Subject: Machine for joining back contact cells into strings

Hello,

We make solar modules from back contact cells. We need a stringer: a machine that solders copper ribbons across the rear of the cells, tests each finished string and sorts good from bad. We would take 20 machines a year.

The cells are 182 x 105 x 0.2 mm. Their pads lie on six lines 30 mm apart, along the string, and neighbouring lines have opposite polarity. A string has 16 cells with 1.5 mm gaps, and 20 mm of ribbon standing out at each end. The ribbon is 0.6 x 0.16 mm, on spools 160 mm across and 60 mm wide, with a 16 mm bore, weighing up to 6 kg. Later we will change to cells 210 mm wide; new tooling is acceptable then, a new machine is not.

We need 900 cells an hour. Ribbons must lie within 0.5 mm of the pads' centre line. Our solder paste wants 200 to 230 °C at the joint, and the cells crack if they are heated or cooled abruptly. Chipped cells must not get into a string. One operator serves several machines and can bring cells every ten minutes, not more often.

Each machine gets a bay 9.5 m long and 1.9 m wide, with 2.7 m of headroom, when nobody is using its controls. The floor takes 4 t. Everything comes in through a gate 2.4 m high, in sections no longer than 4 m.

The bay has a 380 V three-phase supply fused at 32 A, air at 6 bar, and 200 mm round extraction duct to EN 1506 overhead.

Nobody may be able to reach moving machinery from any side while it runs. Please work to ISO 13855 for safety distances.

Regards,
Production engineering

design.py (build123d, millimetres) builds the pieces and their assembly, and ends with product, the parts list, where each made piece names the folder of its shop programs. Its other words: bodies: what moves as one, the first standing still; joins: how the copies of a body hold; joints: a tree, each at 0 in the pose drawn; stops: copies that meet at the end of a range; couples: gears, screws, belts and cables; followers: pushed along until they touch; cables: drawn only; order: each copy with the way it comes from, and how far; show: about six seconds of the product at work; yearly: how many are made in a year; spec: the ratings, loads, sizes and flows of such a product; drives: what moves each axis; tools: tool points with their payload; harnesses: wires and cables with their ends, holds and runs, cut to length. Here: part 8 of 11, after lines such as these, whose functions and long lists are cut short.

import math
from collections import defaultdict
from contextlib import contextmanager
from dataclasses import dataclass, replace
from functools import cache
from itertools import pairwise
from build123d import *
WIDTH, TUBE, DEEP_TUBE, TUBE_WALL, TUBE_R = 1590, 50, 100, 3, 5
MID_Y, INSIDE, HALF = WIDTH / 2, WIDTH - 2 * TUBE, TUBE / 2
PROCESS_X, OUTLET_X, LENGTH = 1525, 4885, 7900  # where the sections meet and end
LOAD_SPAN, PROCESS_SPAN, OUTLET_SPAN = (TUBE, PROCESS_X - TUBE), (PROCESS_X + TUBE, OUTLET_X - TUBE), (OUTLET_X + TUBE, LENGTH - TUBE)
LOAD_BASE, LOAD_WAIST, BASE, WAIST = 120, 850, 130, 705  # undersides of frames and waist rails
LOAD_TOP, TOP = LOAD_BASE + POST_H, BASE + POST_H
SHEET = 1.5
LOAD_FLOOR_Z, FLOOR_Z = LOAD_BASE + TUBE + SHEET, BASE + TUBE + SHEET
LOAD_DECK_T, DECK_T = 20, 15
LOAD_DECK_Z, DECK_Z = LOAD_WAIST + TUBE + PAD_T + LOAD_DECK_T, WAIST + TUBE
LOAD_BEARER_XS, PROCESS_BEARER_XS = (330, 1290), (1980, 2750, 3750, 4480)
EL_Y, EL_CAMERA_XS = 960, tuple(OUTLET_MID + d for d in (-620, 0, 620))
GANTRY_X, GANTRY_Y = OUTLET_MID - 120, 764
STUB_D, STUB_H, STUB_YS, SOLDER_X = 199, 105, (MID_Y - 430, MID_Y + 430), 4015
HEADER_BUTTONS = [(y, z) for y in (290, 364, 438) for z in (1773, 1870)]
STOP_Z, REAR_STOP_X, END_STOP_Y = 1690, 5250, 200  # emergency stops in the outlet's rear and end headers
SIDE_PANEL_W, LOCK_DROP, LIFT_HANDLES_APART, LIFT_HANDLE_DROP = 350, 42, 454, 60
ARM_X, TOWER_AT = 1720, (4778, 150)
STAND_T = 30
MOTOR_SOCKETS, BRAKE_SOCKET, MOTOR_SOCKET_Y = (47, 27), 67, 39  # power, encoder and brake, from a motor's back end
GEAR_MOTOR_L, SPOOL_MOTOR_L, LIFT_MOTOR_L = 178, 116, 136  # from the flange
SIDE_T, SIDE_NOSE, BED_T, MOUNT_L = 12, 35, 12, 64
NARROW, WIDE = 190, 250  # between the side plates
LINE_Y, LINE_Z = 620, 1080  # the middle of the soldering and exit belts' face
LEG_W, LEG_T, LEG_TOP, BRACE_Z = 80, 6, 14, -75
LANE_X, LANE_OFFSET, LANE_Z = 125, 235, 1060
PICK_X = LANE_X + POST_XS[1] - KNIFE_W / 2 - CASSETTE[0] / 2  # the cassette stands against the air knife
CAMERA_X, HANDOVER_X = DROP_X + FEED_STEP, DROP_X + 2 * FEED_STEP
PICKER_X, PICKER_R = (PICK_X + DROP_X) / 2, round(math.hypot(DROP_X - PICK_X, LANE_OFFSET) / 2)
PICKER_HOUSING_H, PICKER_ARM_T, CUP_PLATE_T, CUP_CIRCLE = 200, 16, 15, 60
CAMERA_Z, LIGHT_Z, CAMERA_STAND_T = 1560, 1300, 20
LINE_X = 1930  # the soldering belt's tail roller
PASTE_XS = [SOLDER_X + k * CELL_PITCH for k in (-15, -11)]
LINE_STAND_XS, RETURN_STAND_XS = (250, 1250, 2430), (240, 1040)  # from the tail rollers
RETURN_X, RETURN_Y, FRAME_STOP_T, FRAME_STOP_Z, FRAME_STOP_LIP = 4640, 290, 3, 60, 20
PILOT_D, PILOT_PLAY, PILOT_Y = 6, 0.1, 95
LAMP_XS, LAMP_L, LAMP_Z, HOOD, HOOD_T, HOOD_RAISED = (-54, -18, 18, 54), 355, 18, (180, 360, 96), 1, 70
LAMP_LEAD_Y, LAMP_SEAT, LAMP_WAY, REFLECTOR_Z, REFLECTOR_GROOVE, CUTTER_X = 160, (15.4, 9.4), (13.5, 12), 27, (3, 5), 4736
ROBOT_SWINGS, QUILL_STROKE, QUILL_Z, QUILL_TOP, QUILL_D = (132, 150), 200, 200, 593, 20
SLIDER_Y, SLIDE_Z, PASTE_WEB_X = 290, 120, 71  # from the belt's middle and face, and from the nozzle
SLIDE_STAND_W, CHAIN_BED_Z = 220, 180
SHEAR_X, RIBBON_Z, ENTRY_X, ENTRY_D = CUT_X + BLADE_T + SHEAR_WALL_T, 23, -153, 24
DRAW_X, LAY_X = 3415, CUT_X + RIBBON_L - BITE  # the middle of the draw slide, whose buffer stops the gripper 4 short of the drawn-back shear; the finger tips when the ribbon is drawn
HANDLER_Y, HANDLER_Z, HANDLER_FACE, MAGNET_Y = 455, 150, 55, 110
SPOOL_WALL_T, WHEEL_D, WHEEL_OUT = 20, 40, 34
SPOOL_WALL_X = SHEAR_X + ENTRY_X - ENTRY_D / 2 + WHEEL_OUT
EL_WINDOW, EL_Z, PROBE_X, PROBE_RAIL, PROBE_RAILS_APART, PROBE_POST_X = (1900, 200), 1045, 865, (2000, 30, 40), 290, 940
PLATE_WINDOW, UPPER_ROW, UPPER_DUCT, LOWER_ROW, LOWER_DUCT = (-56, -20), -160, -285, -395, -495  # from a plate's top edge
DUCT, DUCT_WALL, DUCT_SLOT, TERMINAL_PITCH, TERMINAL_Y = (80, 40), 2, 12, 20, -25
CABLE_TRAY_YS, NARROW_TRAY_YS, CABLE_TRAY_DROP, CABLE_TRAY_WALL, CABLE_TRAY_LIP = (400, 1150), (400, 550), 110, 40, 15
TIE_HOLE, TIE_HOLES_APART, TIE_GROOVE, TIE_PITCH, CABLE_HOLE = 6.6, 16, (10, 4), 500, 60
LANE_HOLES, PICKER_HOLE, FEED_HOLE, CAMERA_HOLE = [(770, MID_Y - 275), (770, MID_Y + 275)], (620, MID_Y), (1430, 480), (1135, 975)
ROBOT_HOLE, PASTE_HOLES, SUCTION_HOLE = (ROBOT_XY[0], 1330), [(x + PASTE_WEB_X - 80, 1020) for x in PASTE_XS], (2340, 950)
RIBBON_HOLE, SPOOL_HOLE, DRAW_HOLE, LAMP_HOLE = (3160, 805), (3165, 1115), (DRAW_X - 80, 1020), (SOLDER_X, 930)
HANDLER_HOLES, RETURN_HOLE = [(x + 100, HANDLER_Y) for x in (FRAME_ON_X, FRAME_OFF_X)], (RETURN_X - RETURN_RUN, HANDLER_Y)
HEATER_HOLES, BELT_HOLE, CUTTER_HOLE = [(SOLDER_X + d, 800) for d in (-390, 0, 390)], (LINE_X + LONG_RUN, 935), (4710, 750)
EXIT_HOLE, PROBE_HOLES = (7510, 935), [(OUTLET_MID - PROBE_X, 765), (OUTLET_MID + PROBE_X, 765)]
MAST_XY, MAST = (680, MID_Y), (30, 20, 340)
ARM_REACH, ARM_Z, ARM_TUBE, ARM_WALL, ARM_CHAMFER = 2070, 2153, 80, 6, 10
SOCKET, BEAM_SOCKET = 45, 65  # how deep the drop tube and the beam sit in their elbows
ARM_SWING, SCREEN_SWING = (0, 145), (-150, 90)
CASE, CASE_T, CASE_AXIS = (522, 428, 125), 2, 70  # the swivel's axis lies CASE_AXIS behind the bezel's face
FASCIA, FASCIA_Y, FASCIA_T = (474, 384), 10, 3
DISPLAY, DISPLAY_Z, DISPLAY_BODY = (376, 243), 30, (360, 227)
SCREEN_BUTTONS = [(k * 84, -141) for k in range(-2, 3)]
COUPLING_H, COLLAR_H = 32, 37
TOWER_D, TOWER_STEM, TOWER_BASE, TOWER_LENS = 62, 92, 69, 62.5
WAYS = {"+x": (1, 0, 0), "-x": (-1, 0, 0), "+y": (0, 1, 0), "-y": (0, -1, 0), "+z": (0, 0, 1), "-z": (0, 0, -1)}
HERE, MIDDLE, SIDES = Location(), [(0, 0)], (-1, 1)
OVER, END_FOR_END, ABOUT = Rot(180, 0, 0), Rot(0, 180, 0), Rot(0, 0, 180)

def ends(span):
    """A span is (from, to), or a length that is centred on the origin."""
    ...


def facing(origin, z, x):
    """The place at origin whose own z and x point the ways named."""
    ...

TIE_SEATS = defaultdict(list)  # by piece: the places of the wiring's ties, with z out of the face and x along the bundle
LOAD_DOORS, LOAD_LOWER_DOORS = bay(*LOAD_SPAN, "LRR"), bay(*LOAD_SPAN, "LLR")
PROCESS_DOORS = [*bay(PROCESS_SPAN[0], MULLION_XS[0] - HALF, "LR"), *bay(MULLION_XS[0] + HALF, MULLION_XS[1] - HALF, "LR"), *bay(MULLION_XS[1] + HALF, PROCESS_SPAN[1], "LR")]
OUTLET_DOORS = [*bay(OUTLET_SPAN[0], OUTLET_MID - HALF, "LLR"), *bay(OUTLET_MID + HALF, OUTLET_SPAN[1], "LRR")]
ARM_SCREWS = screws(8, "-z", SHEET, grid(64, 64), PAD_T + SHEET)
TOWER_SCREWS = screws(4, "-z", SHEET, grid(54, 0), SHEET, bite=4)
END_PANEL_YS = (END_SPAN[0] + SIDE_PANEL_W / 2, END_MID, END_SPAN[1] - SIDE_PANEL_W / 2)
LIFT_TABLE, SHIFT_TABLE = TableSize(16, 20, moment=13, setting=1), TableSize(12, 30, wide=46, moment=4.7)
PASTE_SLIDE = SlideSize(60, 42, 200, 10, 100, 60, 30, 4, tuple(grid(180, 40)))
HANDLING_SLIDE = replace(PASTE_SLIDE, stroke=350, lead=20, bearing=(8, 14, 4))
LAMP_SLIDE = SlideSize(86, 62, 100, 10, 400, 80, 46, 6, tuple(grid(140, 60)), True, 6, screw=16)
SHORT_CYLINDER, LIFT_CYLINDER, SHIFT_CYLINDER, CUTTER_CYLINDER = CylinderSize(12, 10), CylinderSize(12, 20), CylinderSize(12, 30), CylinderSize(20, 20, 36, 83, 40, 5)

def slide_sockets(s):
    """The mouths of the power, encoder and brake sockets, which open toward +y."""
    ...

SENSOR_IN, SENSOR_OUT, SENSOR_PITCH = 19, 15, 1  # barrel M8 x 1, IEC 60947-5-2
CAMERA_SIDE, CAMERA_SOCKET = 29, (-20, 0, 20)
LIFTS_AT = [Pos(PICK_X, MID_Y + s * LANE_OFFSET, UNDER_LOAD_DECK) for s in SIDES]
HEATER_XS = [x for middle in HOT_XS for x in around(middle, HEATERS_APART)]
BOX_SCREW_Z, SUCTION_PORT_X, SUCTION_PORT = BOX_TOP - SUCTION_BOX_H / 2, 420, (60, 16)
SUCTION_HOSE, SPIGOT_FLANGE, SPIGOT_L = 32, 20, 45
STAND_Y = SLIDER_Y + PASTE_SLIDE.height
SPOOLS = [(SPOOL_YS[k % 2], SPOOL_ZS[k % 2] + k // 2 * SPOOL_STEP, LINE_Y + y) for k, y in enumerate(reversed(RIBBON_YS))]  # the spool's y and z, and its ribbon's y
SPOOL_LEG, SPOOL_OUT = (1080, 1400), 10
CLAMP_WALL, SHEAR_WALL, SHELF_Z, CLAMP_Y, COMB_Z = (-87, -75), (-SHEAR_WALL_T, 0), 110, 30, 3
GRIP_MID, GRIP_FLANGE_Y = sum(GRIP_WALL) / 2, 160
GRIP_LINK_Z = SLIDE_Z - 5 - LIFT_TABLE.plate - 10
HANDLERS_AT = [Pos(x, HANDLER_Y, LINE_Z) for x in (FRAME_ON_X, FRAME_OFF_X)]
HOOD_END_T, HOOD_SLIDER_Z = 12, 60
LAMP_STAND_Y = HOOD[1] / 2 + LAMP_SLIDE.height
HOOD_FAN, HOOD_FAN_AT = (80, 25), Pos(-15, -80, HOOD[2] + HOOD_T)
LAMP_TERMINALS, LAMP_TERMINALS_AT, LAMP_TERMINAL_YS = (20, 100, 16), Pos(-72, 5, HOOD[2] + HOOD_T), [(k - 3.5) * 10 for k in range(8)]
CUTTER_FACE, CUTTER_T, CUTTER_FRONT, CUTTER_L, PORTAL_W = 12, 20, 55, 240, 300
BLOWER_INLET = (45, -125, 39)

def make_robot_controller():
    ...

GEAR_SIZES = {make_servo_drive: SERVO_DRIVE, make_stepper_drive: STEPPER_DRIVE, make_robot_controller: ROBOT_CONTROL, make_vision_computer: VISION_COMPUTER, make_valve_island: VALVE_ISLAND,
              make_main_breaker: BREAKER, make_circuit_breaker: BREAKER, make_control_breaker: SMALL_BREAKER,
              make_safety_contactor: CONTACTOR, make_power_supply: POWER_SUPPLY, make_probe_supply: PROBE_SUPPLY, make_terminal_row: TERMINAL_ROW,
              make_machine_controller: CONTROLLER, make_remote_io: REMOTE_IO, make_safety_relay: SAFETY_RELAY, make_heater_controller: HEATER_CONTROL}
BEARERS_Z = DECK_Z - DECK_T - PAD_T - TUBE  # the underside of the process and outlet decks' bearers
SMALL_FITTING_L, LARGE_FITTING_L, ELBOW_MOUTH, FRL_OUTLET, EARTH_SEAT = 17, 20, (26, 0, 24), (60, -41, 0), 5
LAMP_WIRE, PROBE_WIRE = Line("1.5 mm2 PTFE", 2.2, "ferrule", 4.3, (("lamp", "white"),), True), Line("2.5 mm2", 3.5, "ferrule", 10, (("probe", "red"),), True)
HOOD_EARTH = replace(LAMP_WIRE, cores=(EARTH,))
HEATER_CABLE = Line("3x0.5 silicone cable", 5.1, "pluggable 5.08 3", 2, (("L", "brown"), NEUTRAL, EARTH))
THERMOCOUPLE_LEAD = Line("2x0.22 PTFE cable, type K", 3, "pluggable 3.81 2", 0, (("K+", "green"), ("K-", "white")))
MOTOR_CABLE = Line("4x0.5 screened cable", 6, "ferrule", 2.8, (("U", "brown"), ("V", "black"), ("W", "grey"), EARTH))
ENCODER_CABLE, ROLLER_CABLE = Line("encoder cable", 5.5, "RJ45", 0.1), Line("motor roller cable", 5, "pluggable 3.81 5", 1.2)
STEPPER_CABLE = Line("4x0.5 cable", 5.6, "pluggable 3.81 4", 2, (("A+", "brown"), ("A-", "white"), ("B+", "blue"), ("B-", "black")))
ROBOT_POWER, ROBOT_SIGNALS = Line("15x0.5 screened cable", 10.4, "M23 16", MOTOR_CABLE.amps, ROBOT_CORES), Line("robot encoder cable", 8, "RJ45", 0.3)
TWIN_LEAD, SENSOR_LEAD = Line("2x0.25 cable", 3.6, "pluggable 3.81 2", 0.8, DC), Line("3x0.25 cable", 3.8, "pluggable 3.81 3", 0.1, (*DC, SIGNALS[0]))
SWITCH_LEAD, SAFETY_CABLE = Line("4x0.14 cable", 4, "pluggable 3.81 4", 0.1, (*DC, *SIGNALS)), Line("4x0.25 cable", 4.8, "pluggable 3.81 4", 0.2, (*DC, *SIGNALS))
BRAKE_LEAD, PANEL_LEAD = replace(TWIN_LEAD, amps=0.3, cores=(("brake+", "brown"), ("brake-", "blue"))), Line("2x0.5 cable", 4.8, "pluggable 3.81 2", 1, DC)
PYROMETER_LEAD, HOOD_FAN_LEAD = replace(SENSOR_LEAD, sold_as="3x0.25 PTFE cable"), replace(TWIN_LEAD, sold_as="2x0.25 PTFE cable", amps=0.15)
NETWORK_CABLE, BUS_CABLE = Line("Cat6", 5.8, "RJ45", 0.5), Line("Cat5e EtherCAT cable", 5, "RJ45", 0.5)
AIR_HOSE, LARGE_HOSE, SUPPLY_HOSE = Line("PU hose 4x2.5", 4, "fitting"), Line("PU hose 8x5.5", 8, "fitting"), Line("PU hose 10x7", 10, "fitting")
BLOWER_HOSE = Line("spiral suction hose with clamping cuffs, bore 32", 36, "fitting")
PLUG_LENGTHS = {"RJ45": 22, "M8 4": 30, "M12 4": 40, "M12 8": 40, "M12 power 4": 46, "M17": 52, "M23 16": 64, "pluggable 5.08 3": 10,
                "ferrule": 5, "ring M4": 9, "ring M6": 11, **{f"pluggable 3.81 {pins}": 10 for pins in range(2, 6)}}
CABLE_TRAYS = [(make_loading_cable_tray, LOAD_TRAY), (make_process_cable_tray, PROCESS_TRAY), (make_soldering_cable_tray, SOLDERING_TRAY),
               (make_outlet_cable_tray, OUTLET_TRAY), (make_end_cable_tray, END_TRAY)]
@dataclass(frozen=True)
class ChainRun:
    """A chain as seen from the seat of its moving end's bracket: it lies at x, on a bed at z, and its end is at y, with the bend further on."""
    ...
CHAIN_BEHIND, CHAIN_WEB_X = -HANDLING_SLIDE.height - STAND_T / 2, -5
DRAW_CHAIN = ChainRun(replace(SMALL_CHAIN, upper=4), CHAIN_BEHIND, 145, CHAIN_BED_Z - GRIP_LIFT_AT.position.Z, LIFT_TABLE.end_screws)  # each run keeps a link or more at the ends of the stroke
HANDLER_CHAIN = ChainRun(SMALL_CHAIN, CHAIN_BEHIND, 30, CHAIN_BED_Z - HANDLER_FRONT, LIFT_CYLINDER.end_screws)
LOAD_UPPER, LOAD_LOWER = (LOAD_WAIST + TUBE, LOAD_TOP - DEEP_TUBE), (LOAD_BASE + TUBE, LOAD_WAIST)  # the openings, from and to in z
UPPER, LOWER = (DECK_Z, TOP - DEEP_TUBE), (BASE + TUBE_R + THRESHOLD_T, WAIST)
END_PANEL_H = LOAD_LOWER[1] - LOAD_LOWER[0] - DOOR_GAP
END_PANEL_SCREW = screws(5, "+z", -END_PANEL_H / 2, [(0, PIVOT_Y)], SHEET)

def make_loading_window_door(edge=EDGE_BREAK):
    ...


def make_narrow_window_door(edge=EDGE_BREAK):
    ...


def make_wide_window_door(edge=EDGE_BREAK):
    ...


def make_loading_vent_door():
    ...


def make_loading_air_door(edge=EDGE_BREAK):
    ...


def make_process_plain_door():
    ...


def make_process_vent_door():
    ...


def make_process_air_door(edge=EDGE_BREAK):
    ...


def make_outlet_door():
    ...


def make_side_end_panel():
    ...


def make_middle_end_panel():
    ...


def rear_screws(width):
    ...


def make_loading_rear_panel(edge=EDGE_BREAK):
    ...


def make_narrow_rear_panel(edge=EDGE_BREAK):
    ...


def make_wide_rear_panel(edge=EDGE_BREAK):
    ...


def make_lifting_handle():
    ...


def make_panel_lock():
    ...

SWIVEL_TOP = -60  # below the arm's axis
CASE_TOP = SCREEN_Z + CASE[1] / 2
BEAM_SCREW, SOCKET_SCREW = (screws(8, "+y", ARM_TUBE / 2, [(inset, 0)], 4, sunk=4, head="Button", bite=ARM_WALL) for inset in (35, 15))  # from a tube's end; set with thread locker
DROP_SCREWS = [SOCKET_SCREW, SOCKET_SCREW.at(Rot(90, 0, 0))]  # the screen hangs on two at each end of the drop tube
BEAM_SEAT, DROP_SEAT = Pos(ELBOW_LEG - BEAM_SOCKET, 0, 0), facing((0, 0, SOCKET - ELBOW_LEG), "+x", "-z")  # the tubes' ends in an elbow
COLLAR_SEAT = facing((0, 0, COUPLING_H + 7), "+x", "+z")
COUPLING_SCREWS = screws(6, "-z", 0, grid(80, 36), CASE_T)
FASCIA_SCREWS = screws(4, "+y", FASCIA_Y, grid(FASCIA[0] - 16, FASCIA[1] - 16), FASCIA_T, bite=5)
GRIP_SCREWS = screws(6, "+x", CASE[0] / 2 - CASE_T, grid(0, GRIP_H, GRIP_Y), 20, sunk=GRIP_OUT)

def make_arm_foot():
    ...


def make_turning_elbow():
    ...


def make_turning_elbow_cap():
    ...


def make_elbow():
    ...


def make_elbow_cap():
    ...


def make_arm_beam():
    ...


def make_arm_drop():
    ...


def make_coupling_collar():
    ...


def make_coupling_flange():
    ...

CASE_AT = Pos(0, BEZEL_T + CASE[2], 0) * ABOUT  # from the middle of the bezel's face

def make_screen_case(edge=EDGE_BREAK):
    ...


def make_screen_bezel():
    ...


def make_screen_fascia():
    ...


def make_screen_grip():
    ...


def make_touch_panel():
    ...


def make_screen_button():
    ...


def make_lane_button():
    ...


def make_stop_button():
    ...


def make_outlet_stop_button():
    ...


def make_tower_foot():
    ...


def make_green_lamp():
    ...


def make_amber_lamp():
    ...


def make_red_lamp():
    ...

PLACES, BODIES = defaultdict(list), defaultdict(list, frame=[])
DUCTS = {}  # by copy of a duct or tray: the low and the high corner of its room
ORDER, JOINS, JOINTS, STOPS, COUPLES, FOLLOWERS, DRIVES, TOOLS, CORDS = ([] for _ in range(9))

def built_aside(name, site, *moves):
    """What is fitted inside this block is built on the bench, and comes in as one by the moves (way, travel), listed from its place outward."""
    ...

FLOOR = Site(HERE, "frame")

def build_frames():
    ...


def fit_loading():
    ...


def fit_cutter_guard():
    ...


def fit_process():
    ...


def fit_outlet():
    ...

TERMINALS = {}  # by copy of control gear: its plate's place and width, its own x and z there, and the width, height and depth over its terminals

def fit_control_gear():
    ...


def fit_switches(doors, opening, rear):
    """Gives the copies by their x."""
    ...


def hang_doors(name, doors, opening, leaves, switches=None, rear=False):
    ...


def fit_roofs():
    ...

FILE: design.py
def fit_interlocks():
    """Gives the door switches of the front and of the rear."""
    FLOOR.fit(make_outlet_stop_button, Pos(REAR_STOP_X, WIDTH, STOP_Z) * ABOUT, "+y", 55, snap=["Outlet rear header-1"])
    FLOOR.fit(make_outlet_stop_button, facing((LENGTH, END_STOP_Y, STOP_Z), "+z", "+y"), "+x", 55, snap=["Outlet end header-1"])
    return [fit_switches(LOAD_DOORS, LOAD_UPPER, rear) | fit_switches(PROCESS_DOORS, UPPER, rear) for rear in (False, True)]


def fit_doors(switches):
    for y, make in zip(END_PANEL_YS, (make_side_end_panel, make_middle_end_panel, make_side_end_panel)):
        site = FLOOR.at(facing((0, y, LOAD_LOWER[0] + END_PANEL_H / 2), "+z", "-y"))
        panel = site.fit(make, way="-y")
        site.screw(END_PANEL_SCREW, ("+y", 80))
        site.fit(make_panel_lock, Pos(0, 0, END_PANEL_H / 2 - LOCK_DROP), "-y", snap=[panel])
        for x in ends(LIFT_HANDLES_APART) * (make is make_middle_end_panel):
            site.fit(make_lifting_handle, Pos(x, 0, END_PANEL_H / 2 - LIFT_HANDLE_DROP) * Rot(0, 90, 0), "-y", snap=[panel])
    for y, z in HEADER_BUTTONS:
        FLOOR.fit(make_lane_button, facing((0, y, z), "+z", "-y"), "-x", 45, snap=["Loading header-1"])
    for rear, side in enumerate(("front", "rear")):
        hang_doors(f"loading {side} upper", LOAD_DOORS, LOAD_UPPER, [make_loading_window_door] * 3, switches[rear], rear)
        hang_doors(f"process {side} upper", PROCESS_DOORS, UPPER, [make_narrow_window_door] * 2 + [make_wide_window_door] * 4, switches[rear], rear)
    hang_doors("loading lower", LOAD_LOWER_DOORS, LOAD_LOWER, [make_loading_air_door] + [make_loading_vent_door] * 2)
    hang_doors("process lower", PROCESS_DOORS, LOWER, [make_process_plain_door] * 2 + [make_process_vent_door] * 3 + [make_process_air_door])
    hang_doors("outlet", OUTLET_DOORS, LOWER, [make_outlet_door] * 6)


def fit_rear_panels():
    for make, doors, base in ((make_loading_rear_panel, LOAD_DOORS, LOAD_BASE), (make_narrow_rear_panel, PROCESS_DOORS[:2], BASE),
                              (make_wide_rear_panel, PROCESS_DOORS[2:4], BASE), (make_wide_rear_panel, PROCESS_DOORS[4:], BASE)):
        site = FLOOR.at(Pos((doors[0][0] + doors[-1][0]) / 2, WIDTH, base))
        site.fit(make, way="+y")
        site.screw(rear_screws(len(doors) * doors[0][1]))

def fit_screen_and_tower():
    foot = FLOOR.at(Pos(ARM_X, MID_Y, ARM_Z) * ABOUT)
    arm = foot.joint("screen arm", "hinge", "+z", ARM_SWING, (0, 0, SWIVEL_TOP), after={"screen": -90})
    arm.held_by(foot.fit_unit([(foot, make_arm_foot), (arm, make_turning_elbow), (arm, make_turning_elbow_cap)])[:2])
    FLOOR.at(Pos(ARM_X, MID_Y, TOP)).screw(ARM_SCREWS, ("-z", 100))
    arm.fit(make_arm_beam, BEAM_SEAT, "+x", BEAM_SOCKET + 5)
    arm.screw(BEAM_SCREW.at(BEAM_SEAT))
    corner = arm.at(Pos(ARM_REACH, 0, 0) * ABOUT)
    corner.fit_unit([(corner, make_elbow), (corner, make_elbow_cap)], "-x", BEAM_SOCKET + 5)
    corner.fit(make_arm_drop, DROP_SEAT, "-z", 50)
    for fixing in (BEAM_SCREW.at(BEAM_SEAT), *[s.at(DROP_SEAT) for s in DROP_SCREWS]):
        corner.screw(fixing)
    collar = corner.at(Pos(0, 0, CASE_TOP - ARM_Z))
    flange = collar.joint("screen", "hinge", "+z", SCREEN_SWING, (0, 0, COUPLING_H))
    screen = flange.at(Pos(0, -CASE_AXIS, -CASE[1] / 2))
    with built_aside("screen", screen, ("-z", 35), ("-x", 200)):
        flange.held_by(collar.fit_unit([(collar, make_coupling_collar), (flange, make_coupling_flange)]))
        screen.fit(make_screen_case, CASE_AT, "-z")
        flange.screw(COUPLING_SCREWS)
        with built_aside("screen front", screen, ("-y", 80)):
            screen.fit(make_screen_bezel)
            fascia = screen.fit(make_screen_fascia, way="+y", travel=40)
            screen.screw(FASCIA_SCREWS)
            screen.fit(make_touch_panel, Pos(0, FASCIA_Y, DISPLAY_Z), "-y", 70, snap=[fascia])
            for x, z in SCREEN_BUTTONS:
                screen.fit(make_screen_button if x else make_stop_button, Pos(x, FASCIA_Y, z), "-y", 60, snap=[fascia])
        for side in (screen, screen.at(END_FOR_END)):
            side.fit(make_screen_grip, way="+x")
            side.screw(GRIP_SCREWS)
    for fixing in DROP_SCREWS:
        collar.screw(fixing.at(COLLAR_SEAT))
    tower = FLOOR.at(Pos(*TOWER_AT, TOP + SHEET))
    stack = [(tower.at(Pos(0, 0, TOWER_STEM + TOWER_BASE + k * TOWER_LENS)), make) for k, make in enumerate((make_green_lamp, make_amber_lamp, make_red_lamp))]
    tower.fit_unit([(tower, make_tower_foot), *stack])
    FLOOR.at(Pos(*TOWER_AT, TOP)).screw(TOWER_SCREWS)


build_frames()
DOOR_SWITCHES = fit_interlocks()
SWITCH_COPIES = [copy for side in DOOR_SWITCHES for copy in side.values()]
fit_loading()
fit_process()
fit_outlet()
fit_control_gear()
fit_cutter_guard()
fit_roofs()
fit_screen_and_tower()
fit_doors(DOOR_SWITCHES)
fit_rear_panels()


# ======================================================================== Wiring and piping
HARNESSES, TAKEN = [], defaultdict(int)
WIRED_EARLY = ("Gear motor-3", "Servo drive-3", "Vision computer-1", "Power supply-2", "Probe supply-1", "Touch panel-1", "Stop button-1", "Pickup carriage-1",
               "Outlet deck-1", "Shift cylinder-1", "Short cylinder-4", "Remote io-2", SWITCH_COPIES[8], "Small fitting-1")  # as they are fitted: no hand reaches them later


@dataclass(frozen=True)
class End:
    """Where a cable ends on a copy, and the way it comes out."""
    on: str
    by: str
    at: tuple
    way: tuple
    row: tuple


@dataclass(frozen=True)
class Tie:
    """A cable tie at a place on a copy's face, which looks toward off. The bundle runs the way named, away from its supply."""
    on: str
    at: tuple
    off: tuple
    way: tuple


def place_of(copy):
    piece, _, number = copy.rpartition("-")
    return PLACES[piece][int(number) - 1]


def body_of(copy):
    return next(body for body, copies in BODIES.items() if copy in copies)


def port(copy, by, at, out, row=None):
    """An end, given in its piece's own coordinates."""
    site = FLOOR.at(place_of(copy))
    return End(copy, by, tuple(site.point(*at)), tuple(site.way(out)), tuple(site.way(row or ("+y" if out[1] == "x" else "+x"))))


def tie(copy, at, off, way, site=FLOOR):
    return Tie(copy, tuple(site.point(*at)), tuple(site.way(off)), tuple(site.way(way)))


def to(**coordinates):
    """A corner of a cable's way: the last one, with these coordinates changed."""
    return coordinates


def corners(start, steps, goal, bundle):
    """The points of a run. It leaves and meets ends and ties along their own ways, far enough for its bend."""
    lead = max(kind.bend for kind in bundle[start, goal]) + 2
    first, last = (middle_of(node, bundle) for node in (start, goal))
    ahead, back = Vector(start.way), Vector(goal.way) * (1 if isinstance(goal, End) else -1)

    def straight(node):
        return lead + PLUG_LENGTHS.get(node.by, 0) if isinstance(node, End) else lead * (3 if "tray" in node.on and node is goal else 1.6)

    def on_axis(node, origin, way, other):
        reach = (other - origin).dot(way)
        aside = (other - origin - way * reach).length
        if aside < 0.5 and reach > 0:
            return []
        square = isinstance(node, End) or (isinstance(start, Tie) and isinstance(goal, Tie) and "tray" not in node.on)
        lift = Vector(node.off) * (3 * ((other - origin).dot(Vector(node.off)) > 20)) if isinstance(node, Tie) else Vector()
        return [origin + lift + way * max(straight(node), square * (reach - 2 * lead * (aside < 2 * lead)))]

    points = [first]
    for step in steps:
        points.append(Vector(*(step.get(axis, value) for axis, value in zip("xyz", points[-1]))))
    points[1:1] = on_axis(start, first, ahead, points[1] if steps else last + back * straight(goal))
    return [*points, *on_axis(goal, last, back, points[-1]), last]


def middle_of(node, bundle):
    """An end's own place, or the middle of the bundle that lies on a tie's face."""
    if isinstance(node, End):
        return Vector(node.at)
    sizes = [kind.d for kind in bundle[node]]
    return Vector(node.at) + Vector(node.off) * (sum(sizes) if len(sizes) < 3 else 1.2 * math.hypot(*sizes)) / 2


def cut_length(points, radius):
    legs = [b - a for a, b in zip(points, points[1:])]
    turns = [math.radians(min(a.get_angle(b), 120)) for a, b in zip(legs, legs[1:])]
    return sum(leg.length for leg in legs) - sum(radius * (2 * math.tan(turn / 2) - turn) for turn in turns)


def duct_of(points):
    """The duct or tray that carries most of a run, if ducts and trays carry two thirds of it."""
    spots = [a + (b - a).normalized() * far for a, b in zip(points, points[1:]) for far in range(0, int((b - a).length), 10)]
    shares = {duct: sum(all(a <= v <= b for a, v, b in zip(low, spot, high)) for spot in spots) for duct, (low, high) in DUCTS.items()}
    if 3 * sum(shares.values()) > 2 * len(spots) and 2 * max(shares.values()) > len(spots):
        return max(shares, key=shares.get)


def run_entry(start, steps, goal, bundle, labels):
    """A run in a chain or a duct, a dressed one, or a free one of a cut length where it springs back or crosses a joint."""
    a, b = labels[start], labels[goal]
    if steps and isinstance(steps[0], ChainRun):
        c = steps[0].size
        return {"via": [a, round(math.pi * c.radius - c.comb_x + c.upper * c.pitch + abs(steps[0].y)), b], "chain": True}
    points, kinds = corners(start, steps, goal, bundle), bundle[start, goal]
    between = [[round(v, 1) for v in point] for point in points[1:-1]]
    fixed = body_of(start.on) == body_of(goal.on)
    cover = {"cover": "ties" if fixed else "spiral"} if len(kinds) > 2 or (kinds[0].loose and not fixed) else {}
    if fixed and (duct := duct_of(points)):
        return {"via": [a, *between, b], "in": duct}
    if fixed and not any(kind.springy for kind in kinds):
        return {"via": [a, *between, b], "dressed": True, **cover}
    length = cut_length(points, max(kind.bend for kind in kinds)) - sum(PLUG_LENGTHS.get(getattr(node, "by", ""), 0) for node in (start, goal))
    return {"via": [a, math.ceil(length) + 1, *between, b], **cover}


def graded(kind, first, second):
    """What a drive bends is bought as robot cable."""
    driven = body_of(first.on) != body_of(second.on) and any(drive["joint"] == body_of(second.on) for drive in DRIVES)
    return replace(kind, sold_as=kind.sold_as.replace("cable", "robot cable")) if driven else kind


def harness(name, *cables, after="Earth stud-3"):
    """Each cable is (kind, its first end, the ties and corners on its way, its second end). Cables that pass the same ties run as one bundle.
    It is laid after the copy named: most before the roofs and doors go on."""
    bundle, runs, labels = defaultdict(list), {}, {}
    cables = [(graded(kind, way[0], way[-1]), *way) for kind, *way in cables]
    for kind, *way in cables:
        stations = [k for k, node in enumerate(way) if isinstance(node, (End, Tie))]
        for k in stations:
            bundle[way[k]].append(kind)
            labels.setdefault(way[k], f"{way[k].on.lower()} {len(labels) + 1}")
        for i, j in zip(stations, stations[1:]):
            bundle[way[i], way[j]].append(kind)
            runs.setdefault((way[i], way[j]), way[i + 1:j])
    entry = {"name": name, **({"after": after} if after else {}), "ends": {}, "holds": {}, "runs": [run_entry(a, steps, b, bundle, labels) for (a, b), steps in runs.items()], "wires": [], "cables": []}
    for node, label in labels.items():
        early = {"after": node.on} if node.on in WIRED_EARLY else {}
        if isinstance(node, End):
            entry["ends"][label] = {**({"on": node.on} if node.by != "open" else {}), "by": node.by, "at": node.at, "out": node.way, "row": node.row,
                                    **({"keyed": "numbered label"} if node.by in PLUG_LENGTHS else {}), **early}
            continue
        entry["holds"][label] = {"tie": node.on, "at": [round(v, 1) for v in middle_of(node, bundle)], "along": node.way, **early}
        seats, seat = TIE_SEATS[node.on.rpartition("-")[0]], place_of(node.on).inverse() * Location(Plane(node.at, x_dir=node.way, z_dir=node.off))
        if all((seat.position - other.position).length > 1 for other in seats):
            seats.append(seat)
    for number, (kind, first, *_, second) in enumerate(cables, 1):
        cores = [(net if net == "PE" or len(cables) == 1 else f"{name} {number} {net}", str(pin), colour, kind.amps * (net != "PE")) for pin, (net, colour) in enumerate(kind.cores, 1)]
        if kind.loose:
            entry["wires"] += [[net, f"{labels[first]}.{pin}", f"{labels[second]}.{pin}", f"{kind.sold_as} {colour}", amps] for net, pin, colour, amps in cores]
        else:
            filling = {"cores": [[net, pin, pin, colour, amps] for net, pin, colour, amps in cores]} if cores else {"amps": kind.amps}
            entry["cables"].append({"kind": kind.sold_as, "d": kind.d, "from": labels[first], "to": labels[second], **filling})
    HARNESSES.append(entry)


# ---- From the control gear to the trays, and up through the decks
def terminal(copy, by, face="+z"):
    """The next free terminal in the top or the bottom of a unit of control gear. They stand in line with the ducts' slots; the upper row's plugs stand near its front."""
    plate, _, x, z, width, height, depth = TERMINALS[copy]
    half = int(width / 2 - 6) // TERMINAL_PITCH
    row, column = divmod(TAKEN[copy, face], 2 * half + 1)
    TAKEN[copy, face] += 1
    y = 7 - depth + row * TERMINAL_PITCH if (z, face) == (UPPER_ROW, "+z") else TERMINAL_Y - row * TERMINAL_PITCH
    at = FLOOR.at(plate).point(x + (column - half) * TERMINAL_PITCH, y, z + WAYS[face][2] * height / 2)
    return End(copy, by, tuple(at), WAYS[face], WAYS["+y"])


def feed(kind, copy, backward=False):
    """A cable's way from a unit to the tray behind its plate: through the window above, or from the lower row by the duct and round the plate's edge."""
    plate, width, x, z, *_ = TERMINALS[copy]
    end, (middle, face, top) = terminal(copy, kind.plug), plate.position
    way = [(*end.at[:2], top + sum(PLATE_WINDOW) / 2), (end.at[0], CABLE_TRAY_YS[0], top + sum(PLATE_WINDOW) / 2)]
    if z != UPPER_ROW:
        spread = TAKEN[copy, "+z"] % 5 - 2
        edge, duct = middle + math.copysign(width / 2 + 45 + 4 * spread, x), top + UPPER_DUCT + max(4 * spread, min(kind.bend - 18, 12))
        way = [(*end.at[:2], duct), (edge, end.at[1], duct), (edge, face + 45, duct + 40), (edge - math.copysign(85, x), face + 45, top - 90)]
    way.append((way[-1][0], CABLE_TRAY_YS[0] + 50, top - 110))
    steps = [to(x=u, y=v, z=w) for u, v, w in way]
    return [*steps[::-1], end] if backward else [kind, end, *steps]


def in_tray(x, y, way):
    make, z = next((make, z) for make, (xs, _, z, _) in CABLE_TRAYS if x < xs[1])
    return tie(f"{make.piece}-1", (x, y, z + SHEET), "+z", way)


def on_floor(x, y, way):
    piece, z = ("Loading", LOAD_FLOOR_Z) if x < PROCESS_X else ("Process", FLOOR_Z) if x < OUTLET_X else ("Outlet", FLOOR_Z)
    return tie(f"{piece} floor-1", (x, y, z), "+z", way)


def lane(y, start, end):
    """Ties at even steps along a tray."""
    count = math.ceil(abs(end - start) / TIE_PITCH)
    return [in_tray(round(start + (end - start) * k / count), y, "+x" if end > start else "-x") for k in range(count + 1)]


def rise(hole, bundled=False):
    """Up through a deck's hole: a bundle in its middle, single cables side by side."""
    TAKEN[hole] += not bundled
    radius, angle, deck_z = 4.5 * math.sqrt(TAKEN[hole]) * (not bundled), 2.4 * TAKEN[hole], LOAD_DECK_Z if hole[0] < PROCESS_X else DECK_Z
    return [to(x=hole[0] + radius * math.cos(angle), y=hole[1] + radius * math.sin(angle), z=deck_z - 85), to(z=deck_z + 40)]


BETWEEN_TRAYS = [to(x=PROCESS_X - HALF), to(z=LOAD_WAIST - 70), to(x=PROCESS_X - 130)]


# ---- The usual sets of cables
MOTOR_PLUGS = ("M12 power 4", "M12 8", "M8 4")  # a servo's power (630 V), encoder and brake


def motor_ports(copy, length, brake=False):
    return [port(copy, by, (0, MOTOR_SOCKET_Y, back - length), "+y") for by, back in zip(MOTOR_PLUGS, MOTOR_SOCKETS + (BRAKE_SOCKET,) * brake)]


def slide_ports(copy, s):
    return [port(copy, by, at, "+y") for by, at in zip(MOTOR_PLUGS if s.watts > 100 else ("lead", "lead"), slide_sockets(s))]


def servo(drive, sockets, *way):
    return [(*feed(kind, f"Servo drive-{drive}"), *way, socket) for kind, socket in zip((MOTOR_CABLE, ENCODER_CABLE, BRAKE_LEAD), sockets)]


def cylinder(section, copy, c, side, *way):
    """Two hoses from a section's valve island, and the reed switches' lead from its I/O block."""
    sources = [(AIR_HOSE, "Valve island", "fitting")] * 2 + [(SWITCH_LEAD, "Remote io", "lead")]
    return [(*feed(kind, f"{source}-{section}"), *way, port(copy, by, (x, WAYS[side][1] * c.wide / 2, z), side)) for (kind, source, by), (x, z) in zip(sources, c.ports)]


def fitting_mouth(copy):
    return port(copy, "fitting", (0, 0, SMALL_FITTING_L if copy.startswith("Small") else LARGE_FITTING_L), "+z")


def sensor_lead(copy):
    return port(copy, "lead", (0, 0, SENSOR_OUT), "+z")


def roller_lead(copy, inner, side):
    return port(copy, "lead", (0, WAYS[side][1] * (inner / 2 + SIDE_T + 2), 0), side)


def camera_socket(copy):
    return port(copy, "RJ45", CAMERA_SOCKET, "-x")


def wire_loading():
    for n, (hole, lift, s) in enumerate(zip(LANE_HOLES, LIFTS_AT, SIDES), 1):
        under, out = in_tray(hole[0] + 110, hole[1], "-x"), "+y" if s > 0 else "-y"
        harness(f"Lane {n}",
                (*feed(ROLLER_CABLE, "Stepper drive-1"), to(x=hole[0] + 200), under, *rise(hole), to(y=MID_Y + s * 385), roller_lead(f"Narrow roller motor-{n}", NARROW, out)),
                *[(*feed(SENSOR_LEAD, "Remote io-1"), under, *rise(hole), to(x=hole[0] - 20, z=LANE_Z + 40), to(x=hole[0] - 75, y=lift.position.Y), sensor_lead(f"Light sensor-{2 * n - k}")) for k in range(2)],
                (*feed(LARGE_HOSE, "Valve island-1"), to(x=hole[0] + 260, y=hole[1] - 40), under, *rise(hole), fitting_mouth(f"Large fitting-{n}")))
        harness(f"Stack lift {n}", (*feed(STEPPER_CABLE, "Stepper drive-1"), in_tray(PICK_X + 110 - 15 * n, lift.position.Y - 50, "+y"), port(f"Stack lift-{n}", "lead", (20, 0, -157), "+x")))
        harness(f"Picker motor {n}", *servo(1, motor_ports(f"Gear motor-{n + 1}", GEAR_MOTOR_L), in_tray(PICKER_X + 290, MID_Y + (290 if s > 0 else -25), "-x")))
        arm = FLOOR.at(place_of(f"Picker arm-{n}"))
        loop = [to(x=PICKER_X + 40, y=540), in_tray(PICKER_HOLE[0] + 25 + 15 * s, MID_Y - 90, "+y"), *rise(PICKER_HOLE), to(x=MAST_XY[0] - 20, y=MID_Y + s * 25, z=LOAD_DECK_Z + 150),
                tie("Cable mast-1", (MAST_XY[0], MID_Y + s * MAST[1] / 2, LOAD_DECK_Z + MAST[2] - 20), out, "+z"),
                to(z=LOAD_DECK_Z + MAST[2] + 70), to(x=PICKER_X, y=arm.point()[1]), to(z=arm.point()[2] + 50), tie(f"Picker arm-{n}", (80, 17, PICKER_ARM_T), "+z", "+x", arm)]
        over, beside = (dict(zip("xyz", arm.point(*at))) for at in ((PICKER_R - 55, 55, PICKER_ARM_T + 10), (PICKER_R + 10, 85, -15)))
        harness(f"Picker {n}", *cylinder(1, f"Lift cylinder-{n}", LIFT_CYLINDER, "+y", *loop, over), (*feed(AIR_HOSE, "Valve island-1"), *loop, over, beside, fitting_mouth(f"Small fitting-{n + 1}")))
    harness("Feed belt", *servo(1, motor_ports("Gear motor-1", GEAR_MOTOR_L), in_tray(FEED_HOLE[0] - 90, FEED_HOLE[1], "+x")))
    harness("Feed vacuum", (*feed(AIR_HOSE, "Valve island-1"), in_tray(CAMERA_HOLE[0], CAMERA_HOLE[1] - 80, "+y"), *rise(CAMERA_HOLE), fitting_mouth("Small fitting-1")))
    stand = [tie("Camera stand-1", (CAMERA_X + CAMERA_SIDE / 2, CAMERA_HOLE[1], z), "-x", "+z") for z in (LIGHT_Z - 110, CAMERA_Z - 60)]
    up = [in_tray(CAMERA_HOLE[0] + 100, CAMERA_HOLE[1], "-x"), *rise(CAMERA_HOLE, True)]
    harness("Cell camera", (*feed(NETWORK_CABLE, "Vision computer-1"), *lane(500, 3400, 1700), *BETWEEN_TRAYS, *up, *stand, to(x=CAMERA_X - 80, y=MID_Y + 90, z=CAMERA_Z + 20), camera_socket("Cell camera-1")),
            (*feed(TWIN_LEAD, "Remote io-1"), *up, stand[0], port("Cell light-1", "lead", (-20, 120, -8), "+y")))
    post = [in_tray(LOAD_BEARER_XS[0] + 70, 460, "-x"), to(x=TUBE + 80), to(y=220, z=LOAD_WAIST - 30), to(y=DEEP_TUBE - HALF), *[tie("Corner post-1", (TUBE, DEEP_TUBE - HALF, z), "+x", "+z") for z in (980, 1340, 1700)]]
    harness("Lane buttons", *[(*feed(TWIN_LEAD, "Remote io-1"), *post, to(x=TUBE + 25 + 5 * n, y=DEEP_TUBE + 50, z=z), port(f"Lane button-{n}", "lead", (0, 40, 0), "+y"))
                              for n, (_, z) in enumerate(HEADER_BUTTONS, 1)], after="Lane button-6")


def wire_robot_and_paste_heads():
    under = [*lane(560, 2480, 2000), in_tray(ROBOT_HOLE[0], 950, "+y"), to(y=CABLE_TRAY_YS[1] - 40, z=BEARERS_Z - 50), to(y=ROBOT_HOLE[1])]
    power = port("Robot controller-1", ROBOT_POWER.plug, (-GEAR_SIZES[make_robot_controller][0] / 2, -60, 0), "-x")
    sweep = [ROBOT_POWER, power, to(x=power.at[0] - 160), to(y=power.at[1] + 60, z=power.at[2] + 170), to(y=power.at[1] + 60, z=BEARERS_Z - 45), to(x=power.at[0] - 90, y=460)]
    harness("Robot", *[(*source, *under, to(x=ROBOT_HOLE[0] + y / 2, z=DECK_Z + 40), port("Robot base-1", by, (-135, y, 85), "-x"))
                       for source, by, y in ((sweep, ROBOT_POWER.plug, -28), (feed(ROBOT_SIGNALS, "Robot controller-1"), "M17", 28), (feed(AIR_HOSE, "Valve island-2"), "fitting", 0))])
    quill = port("Robot quill-1", "fitting", (0, 0, QUILL_TOP), "+z")
    harness("Robot gripper", (AIR_HOSE, port("Robot forearm-1", "fitting", (30, 0, 440), "+z"), to(z=quill.at[2] + 170), to(x=quill.at[0], y=quill.at[1]), quill))
    for n, (x, hole) in enumerate(zip(PASTE_XS, PASTE_HOLES), 1):
        web, level, back = x + PASTE_WEB_X, LINE_Z + SLIDE_Z, LINE_Y + STAND_Y + STAND_T
        leg = [*lane(hole[1] + 120 - 60 * n, 3000 + 40 * n, hole[0] + 110), *rise(hole, True), tie(f"Slide stand-{n}", (hole[0], back, level - 250), "+y", "+z")]
        boom = [*leg, tie(f"Slide stand-{n}", (web, back, level), "+y", "+z"), to(z=level + 250), to(x=web + 14, y=LINE_Y + 150), tie(f"Paste boom-{n}", (web + 6, LINE_Y + 150, level), "+x", "-z")]
        head = [*boom, to(z=level - 45), to(y=LINE_Y + 60), tie(f"Paste boom-{n}", (web + 6, LINE_Y + 60, level), "+x", "+z"), to(z=level + 190)]
        harness(f"Paste head {n}",
                *servo(2, slide_ports(f"Paste slide-{2 * n - 1}", PASTE_SLIDE), *leg, to(x=hole[0] - 80, y=back + 20, z=level - 160)),
                *servo(2, slide_ports(f"Paste slide-{2 * n}", PASTE_SLIDE), *boom, to(z=level - 80)),
                (*feed(TWIN_LEAD, "Remote io-2"), *head, to(x=x - 11, y=LINE_Y + 11), port(f"Jet valve-{n}", "lead", (-11, 11, 96), "+z")),
                (*feed(AIR_HOSE, "Valve island-2"), *head, to(x=x, y=LINE_Y - 42), port(f"Paste syringe-{n}", "fitting", (0, 0, 142), "+z")))


def through_chain(chain, bracket, run):
    """From the tie on a chain's fixed end to the tie under the bracket of its moving end."""
    return [tie(chain, (run.size.comb_x, 0, run.size.screws.grip), "+z", "+x", FLOOR.at(place_of(chain))), run,
            tie(bracket, (run.x, 0, run.roof), "-z", "-y" if run.y > 0 else "+y", FLOOR.at(place_of(bracket)))]


def wire_ribbon_feed():
    behind_clamps = [to(x=SHEAR_X + CLAMP_WALL[0] - 45, y=LINE_Y + 110, z=LINE_Z + 80), to(y=LINE_Y - 95)]
    for k, (name, *unit) in enumerate((("Ribbon clamps", "Short cylinder-1", SHORT_CYLINDER, "-y"), ("Shear slide", "Shift cylinder-1", SHIFT_CYLINDER, "+y"),
                                       ("Ribbon shear", "Short cylinder-3", SHORT_CYLINDER, "-y")), -1):
        x = LINE_X + LINE_STAND_XS[1] + 24 * k
        way = [in_tray(x, RIBBON_HOLE[1] - 110 + 15 * k, "+y"), *rise(RIBBON_HOLE), tie("Conveyor stand-2", (x, LINE_Y + WIDE / 2 + SIDE_T + LEG_T, LINE_Z - 110 + 15 * k), "+y", "+z"),
               to(x=x - 10 + 15 * k, y=RIBBON_HOLE[1] - 20, z=LINE_Z + 20)]
        harness(name, *cylinder(2, *unit, *way), *(cylinder(2, "Short cylinder-2", SHORT_CYLINDER, "+y", *way, *behind_clamps) if k < 0 else ()))
    x, bed, back = LAY_X + GRIP_MID, LINE_Z + CHAIN_BED_Z, LINE_Y + STAND_Y + STAND_T
    leg = [in_tray(DRAW_HOLE[0], DRAW_HOLE[1] - 110, "+y"), *rise(DRAW_HOLE, True), tie("Draw stand-1", (DRAW_HOLE[0], back, LINE_Z - 20), "+y", "+z")]
    carriage = [*leg, to(x=DRAW_HOLE[0] - 50, y=back + 22, z=bed - 110), to(z=bed + 30), *through_chain("Draw drag chain-1", "Draw chain bracket-1", DRAW_CHAIN), to(x=x - 60),
                tie("Draw chain bracket-1", (CHAIN_WEB_X, 0, DRAW_CHAIN.roof - 50), "+x", "+y", FLOOR.at(place_of("Draw chain bracket-1")))]
    arm = [*carriage, to(x=x + 100, z=bed + 60), to(y=LINE_Y + 200), to(x=x, y=LINE_Y + 180, z=bed - 70), tie("Gripper arm-1", (x, LINE_Y + 110, LINE_Z + GRIP_LINK_Z - 1), "+z", "-y")]
    harness("Ribbon gripper", *servo(3, slide_ports("Handling slide-1", HANDLING_SLIDE), *leg, tie("Draw stand-1", (DRAW_X + 20, back, bed - 60), "+y", "+x"),
                                     tie("Draw stand-1", (DRAW_X + 230, back, bed - 30), "+y", "+x"), to(x=DRAW_X + 420, z=bed - 30), to(y=LINE_Y + STAND_Y - 21, z=bed + 30)),
            *cylinder(2, "Lift table cylinder-1", LIFT_TABLE, "+y", *carriage, to(x=x + 90, z=bed + 55)), *cylinder(2, "Shift table cylinder-1", SHIFT_TABLE, "-y", *carriage, to(x=x + 125, z=bed + 80), to(y=LINE_Y + 240, z=bed - 40)),
            *cylinder(2, "Short cylinder-4", SHORT_CYLINDER, "-y", *arm, to(y=LINE_Y + 75), to(x=x - 30, y=LINE_Y + 75)))
    face, between = SPOOL_WALL_X + SPOOL_WALL_T, SPOOL_LEG[0] + 90
    wall = [in_tray(SPOOL_HOLE[0] - 130, SPOOL_HOLE[1], "+x"), to(x=SPOOL_HOLE[0] - 50), *rise(SPOOL_HOLE), *[tie("Spool wall-1", (face, SPOOL_LEG[0] + 53, z), "+x", "+z") for z in (900, 1150)]]
    ladder = [tie("Spool wall-1", (face, between, z - 190), "+x", "+z") for _, z, _ in SPOOLS[2::2]]
    harness("Spool motors", *[(*feed(STEPPER_CABLE, "Stepper drive-2"), *wall, *ladder[:k // 2], replace(motor_ports(f"Spool motor-{k + 1}", SPOOL_MOTOR_L)[0], by="M12 4")) for k in range(len(SPOOLS))])

def wire_handlers():
    bed = LINE_Z + CHAIN_BED_Z
    for n, (place, hole) in enumerate(zip(HANDLERS_AT, HANDLER_HOLES), 1):
        x, yoke = place.position.X, FLOOR.at(place_of(f"Magnet yoke-{n}"))
        back, middle = x + HANDLER_FACE + STAND_T, LIFT_CYLINDER.thick / 2
        beam = [to(x=hole[0] - 60 * n, y=hole[1] + 290), in_tray(hole[0], hole[1] + 110, "-y"), *rise(hole, True), tie(f"Handler stand-{n}", (back, HANDLER_Y, bed - 30), "+x", "+z")]
        carriage = [*beam, to(y=HANDLER_Y + 90, z=bed + 25), to(x=back - STAND_T / 2), *through_chain(f"Small drag chain-{n}", f"Handler chain bracket-{n}", HANDLER_CHAIN)]
        near, far = (f"Frame magnet-{2 * n - k}" for k in (1, 0))
        web = tie(f"Handler chain bracket-{n}", (CHAIN_WEB_X, 0, 95), "+x", "+y", FLOOR.at(place_of(f"Handler chain bracket-{n}")))
        harness(f"Frame handler {n}", *servo(3, slide_ports(f"Handling slide-{n + 1}", HANDLING_SLIDE), *beam, to(x=back + 25, y=HANDLER_Y - 70, z=bed + 75), to(y=RETURN_Y - 140, z=bed + 50)),
                *cylinder(2, f"Lift cylinder-{n + 2}", LIFT_CYLINDER, "-y", *carriage, to(y=RETURN_Y + 65), to(x=x)),
                (*feed(TWIN_LEAD, "Remote io-2"), *carriage, to(y=RETURN_Y + 45, z=web.at[2] + 10), to(x=web.at[0] - 2, z=web.at[2]), web,
                 to(x=x, y=RETURN_Y - MAGNET_Y - 60), to(z=bed - 110), port(far, "lead", (0, 10, -7), "+y")))
        under = [tie(f"Magnet yoke-{n}", (middle, y, -LIFT_CYLINDER.plate - 10), "-z", "+y", yoke) for y in ends(100)]
        harness(f"Frame magnets {n}", (TWIN_LEAD, port(near, "lead", (-10, 0, -7), "-x"), to(x=x + 26, y=RETURN_Y + PILOT_Y - 2, z=under[0].at[2] - 35), under[0], to(y=RETURN_Y, z=under[0].at[2] - 14),
                                       under[1], to(x=x + 26, y=RETURN_Y - PILOT_Y + 2, z=under[0].at[2] - 35), port(far, "lead", (-10, 0, -7), "-x")),
                after=far)
    tray, cover = in_tray(RETURN_HOLE[0] - 90, RETURN_HOLE[1], "+x"), tie("Frame stop-1", (-10, 70, FRAME_STOP_Z), "-z", "-y", FLOOR.at(place_of("Frame stop-1")))
    harness("Frame return", (*feed(ROLLER_CABLE, "Stepper drive-2"), tray, *rise(RETURN_HOLE, True), roller_lead("Wide roller motor-1", WIDE, "-y")),
            (*feed(SENSOR_LEAD, "Remote io-2"), to(x=tray.at[0] - 60, y=RETURN_HOLE[1] + 60), tray, *rise(RETURN_HOLE), to(x=cover.at[0], z=cover.at[2] - 8), cover, sensor_lead("Proximity sensor-1")))


def wire_plates(name, kind, lead_x, tie_x):
    """One of the two cables that leave each plate heater."""
    for k, hole in enumerate(HEATER_HOLES, 1):
        harness(f"Plate {name} {k}", *[(*feed(kind, "Heater controller-1"), in_tray(hole[0] + tie_x, hole[1] - 100, "+y"), *rise(hole),
                                        port(f"Plate heater-{n}", "lead", (lead_x, WIDE / 2 + SIDE_T + 8, 0), "+y")) for n, x in enumerate(HEATER_XS, 1) if abs(LINE_X + x - hole[0]) < 190])


def wire_soldering():
    wire_plates("heaters", HEATER_CABLE, -2, 0)
    back, roof_z, edge = LINE_Y + LAMP_STAND_Y + STAND_T, LINE_Z + HOOD_RAISED + HOOD[2] + HOOD_T, SOLDER_X + HOOD[0] / 2 - 18
    stand = [in_tray(LAMP_HOLE[0] - 110, LAMP_HOLE[1], "+x"), *rise(LAMP_HOLE, True), *[tie("Lamp stand-1", (SOLDER_X, back, z), "+y", "+z") for z in (LINE_Z - 100, roof_z)]]
    rear, front = (tie("Lamp hood-1", (edge, LINE_Y + y, roof_z), "+z", "-y") for y in (110, -100))
    hood = [to(x=LAMP_HOLE[0] - 200, y=LAMP_HOLE[1] - 100), *stand, to(z=roof_z + 120), to(x=edge + 20), to(z=roof_z + 20), rear]

    def strip(y, side):
        return port("Lamp terminal strip-1", "ferrule", (WAYS[side][0] * LAMP_TERMINALS[0] / 2, y, LAMP_TERMINALS[2] / 2), side)

    def on_hood(kind, *way):
        return (*feed(kind, "Heater controller-1"), *hood, *way)

    harness("Infrared head", *servo(3, slide_ports("Lamp slide-1", LAMP_SLIDE), *stand, to(x=SOLDER_X - 125, z=roof_z + 120)),
            *[on_hood(LAMP_WIRE, to(x=SOLDER_X + 20, y=LINE_Y + 45 + y / 2, z=roof_z + 25), to(x=SOLDER_X - 25), strip(y, "+x")) for y in LAMP_TERMINAL_YS],
            on_hood(PYROMETER_LEAD, to(y=LINE_Y + 50, z=roof_z + 85), port("Pyrometer-1", "lead", (0, 0, 60), "+z")),
            on_hood(HOOD_FAN_LEAD, to(y=LINE_Y + 20, z=roof_z + 12), port("Hood fan-1", "lead", (HOOD_FAN[0] / 2, 25, 12), "+x")),
            on_hood(HOOD_EARTH, front, to(x=edge + 16, y=LINE_Y - 150, z=roof_z + 4), port("Lamp hood-1", "ring M4", (60, (HOOD_END_T - HOOD[1]) / 2, HOOD[2] + HOOD_T + 1.2), "+x", "+z")))
    leads = [(n, -1) for n in (1, 2, 3, 4)] + [(n, 1) for n in (4, 3, 2, 1)]
    for (net, *_), y, (n, side) in zip(HARNESSES[-1]["wires"], LAMP_TERMINAL_YS, leads):
        cap = port(f"Infrared lamp-{n}", "lead", (0, side * LAMP_LEAD_Y, 4.5), "+z")
        harness(f"Lamp {n} {'rear' if side > 0 else 'front'} lead", (replace(LAMP_WIRE, cores=((net, "white"),)), strip(y, "-x"), to(x=SOLDER_X - 96 - 4 * n),
                                                                     to(y=cap.at[1], z=roof_z + 10 + 4 * n), to(x=cap.at[0]), cap))
    wire_plates("thermocouples", THERMOCOUPLE_LEAD, 3, 35)
    harness("Soldering belt", *servo(4, motor_ports("Gear motor-4", GEAR_MOTOR_L), *lane(1000, 3600, BELT_HOLE[0] - 110), *rise(BELT_HOLE, True)))
    portal = [in_tray(CUTTER_HOLE[0] - 110, CUTTER_HOLE[1], "+x"), *rise(CUTTER_HOLE, True), *[tie("Cutter portal-1", (CUTTER_X + CUTTER_FACE, LINE_Y + 134, z), "-x", "+z") for z in (LINE_Z - 170, LINE_Z + 10)]]
    harness("String cutter", *cylinder(2, "Cutter cylinder-1", CUTTER_CYLINDER, "-y", *portal),
            (*feed(SENSOR_LEAD, "Remote io-2"), *portal, to(z=LINE_Z + 90), sensor_lead("Light sensor-5")))
    inlet = port("Vacuum blower-1", "fitting", BLOWER_INLET, "-y")
    harness("Belt suction", (BLOWER_HOSE, inlet, to(y=inlet.at[1] - 230), to(x=SUCTION_HOLE[0], z=inlet.at[2] + 280), to(y=SUCTION_HOLE[1]),
                             port("Suction spigot-1", "fitting", (SUCTION_PORT_X, SIDE_T + SPIGOT_L, 0), "+y")))


def wire_outlet():
    def trunk(y, start):
        return [*lane(y, start, PROCESS_SPAN[1] - 100), *lane(y, OUTLET_SPAN[0] + 100, EXIT_HOLE[0] - 400)]

    def as_far_as(x, ties):
        return [*[t for t in ties if t.at[0] < x - 90], to(x=x, z=BEARERS_Z - 40)]

    def under_deck(x, *ys):
        return [to(y=NARROW_TRAY_YS[1] - 20, z=DECK_Z - DECK_T - 15), *[tie("Outlet deck-1", (x, y, DECK_Z - DECK_T), "-z", "+y") for y in ys]]

    power, data = trunk(450, 4600), trunk(500, 3800)
    harness("Exit belt and probes", *servo(4, motor_ports("Gear motor-5", GEAR_MOTOR_L), *as_far_as(EXIT_HOLE[0], power), *under_deck(EXIT_HOLE[0], 630, 780),
                                           to(y=EXIT_HOLE[1], z=DECK_Z - 40), to(z=DECK_Z + 40)),
            *[(*feed(PROBE_WIRE, "Probe supply-1"), *as_far_as(x - 15, power), *under_deck(x - 15, 650), to(y=y, z=DECK_Z - 25), to(z=LINE_Z - 120), to(y=y + 30, z=EL_Z - 20),
               port(f"Probe bar-{n}", "screw", (0, -102, 5), "-y")) for n, (x, y) in enumerate(PROBE_HOLES, 1)])
    harness("Luminescence cameras", *[(*feed(NETWORK_CABLE, "Vision computer-1"), *as_far_as(x - 90, data), to(y=NARROW_TRAY_YS[1] + 60), to(z=FLOOR_Z + 3), on_floor(x - 90, EL_Y - 180, "+y"),
                                       camera_socket(f"Luminescence camera-{n}")) for n, x in enumerate(EL_CAMERA_XS, 1)])


# ---- Up the spool wall and along the head rails
RISER_X, RAIL_WAY_Z = SPOOL_WALL_X + SPOOL_WALL_T + HALF, TOP - DEEP_TUBE + HALF
RAIL_TIE_XS = (650, 900, 1150, 1400, 1650, 1950, 2200, 2600, 3000, 3300, 3750, 4150, 4400, 4700, 5100, 5500, 5900, 6500, 6900, 7300, 7700)


def along_rail(rear, start, end):
    """The ties on the head rails' inner faces between two places. In the outlet they pass above the gantry."""
    ties = []
    for x in sorted((x for x in RAIL_TIE_XS if min(start, end) < x < max(start, end)), reverse=end < start):
        piece, inset = ("Loading", 0) if x < PROCESS_X else ("Process", 0) if x < OUTLET_X else ("Outlet", SHEET)
        at = (x, WIDTH - TUBE - inset if rear else TUBE + inset, RAIL_WAY_Z + TUBE * (x > (GANTRY_X if rear else OUTLET_X)))
        ties.append(tie(f"{piece} head rail-{1 + rear}", at, "-y" if rear else "+y", "+x" if end > start else "-x"))
    return ties
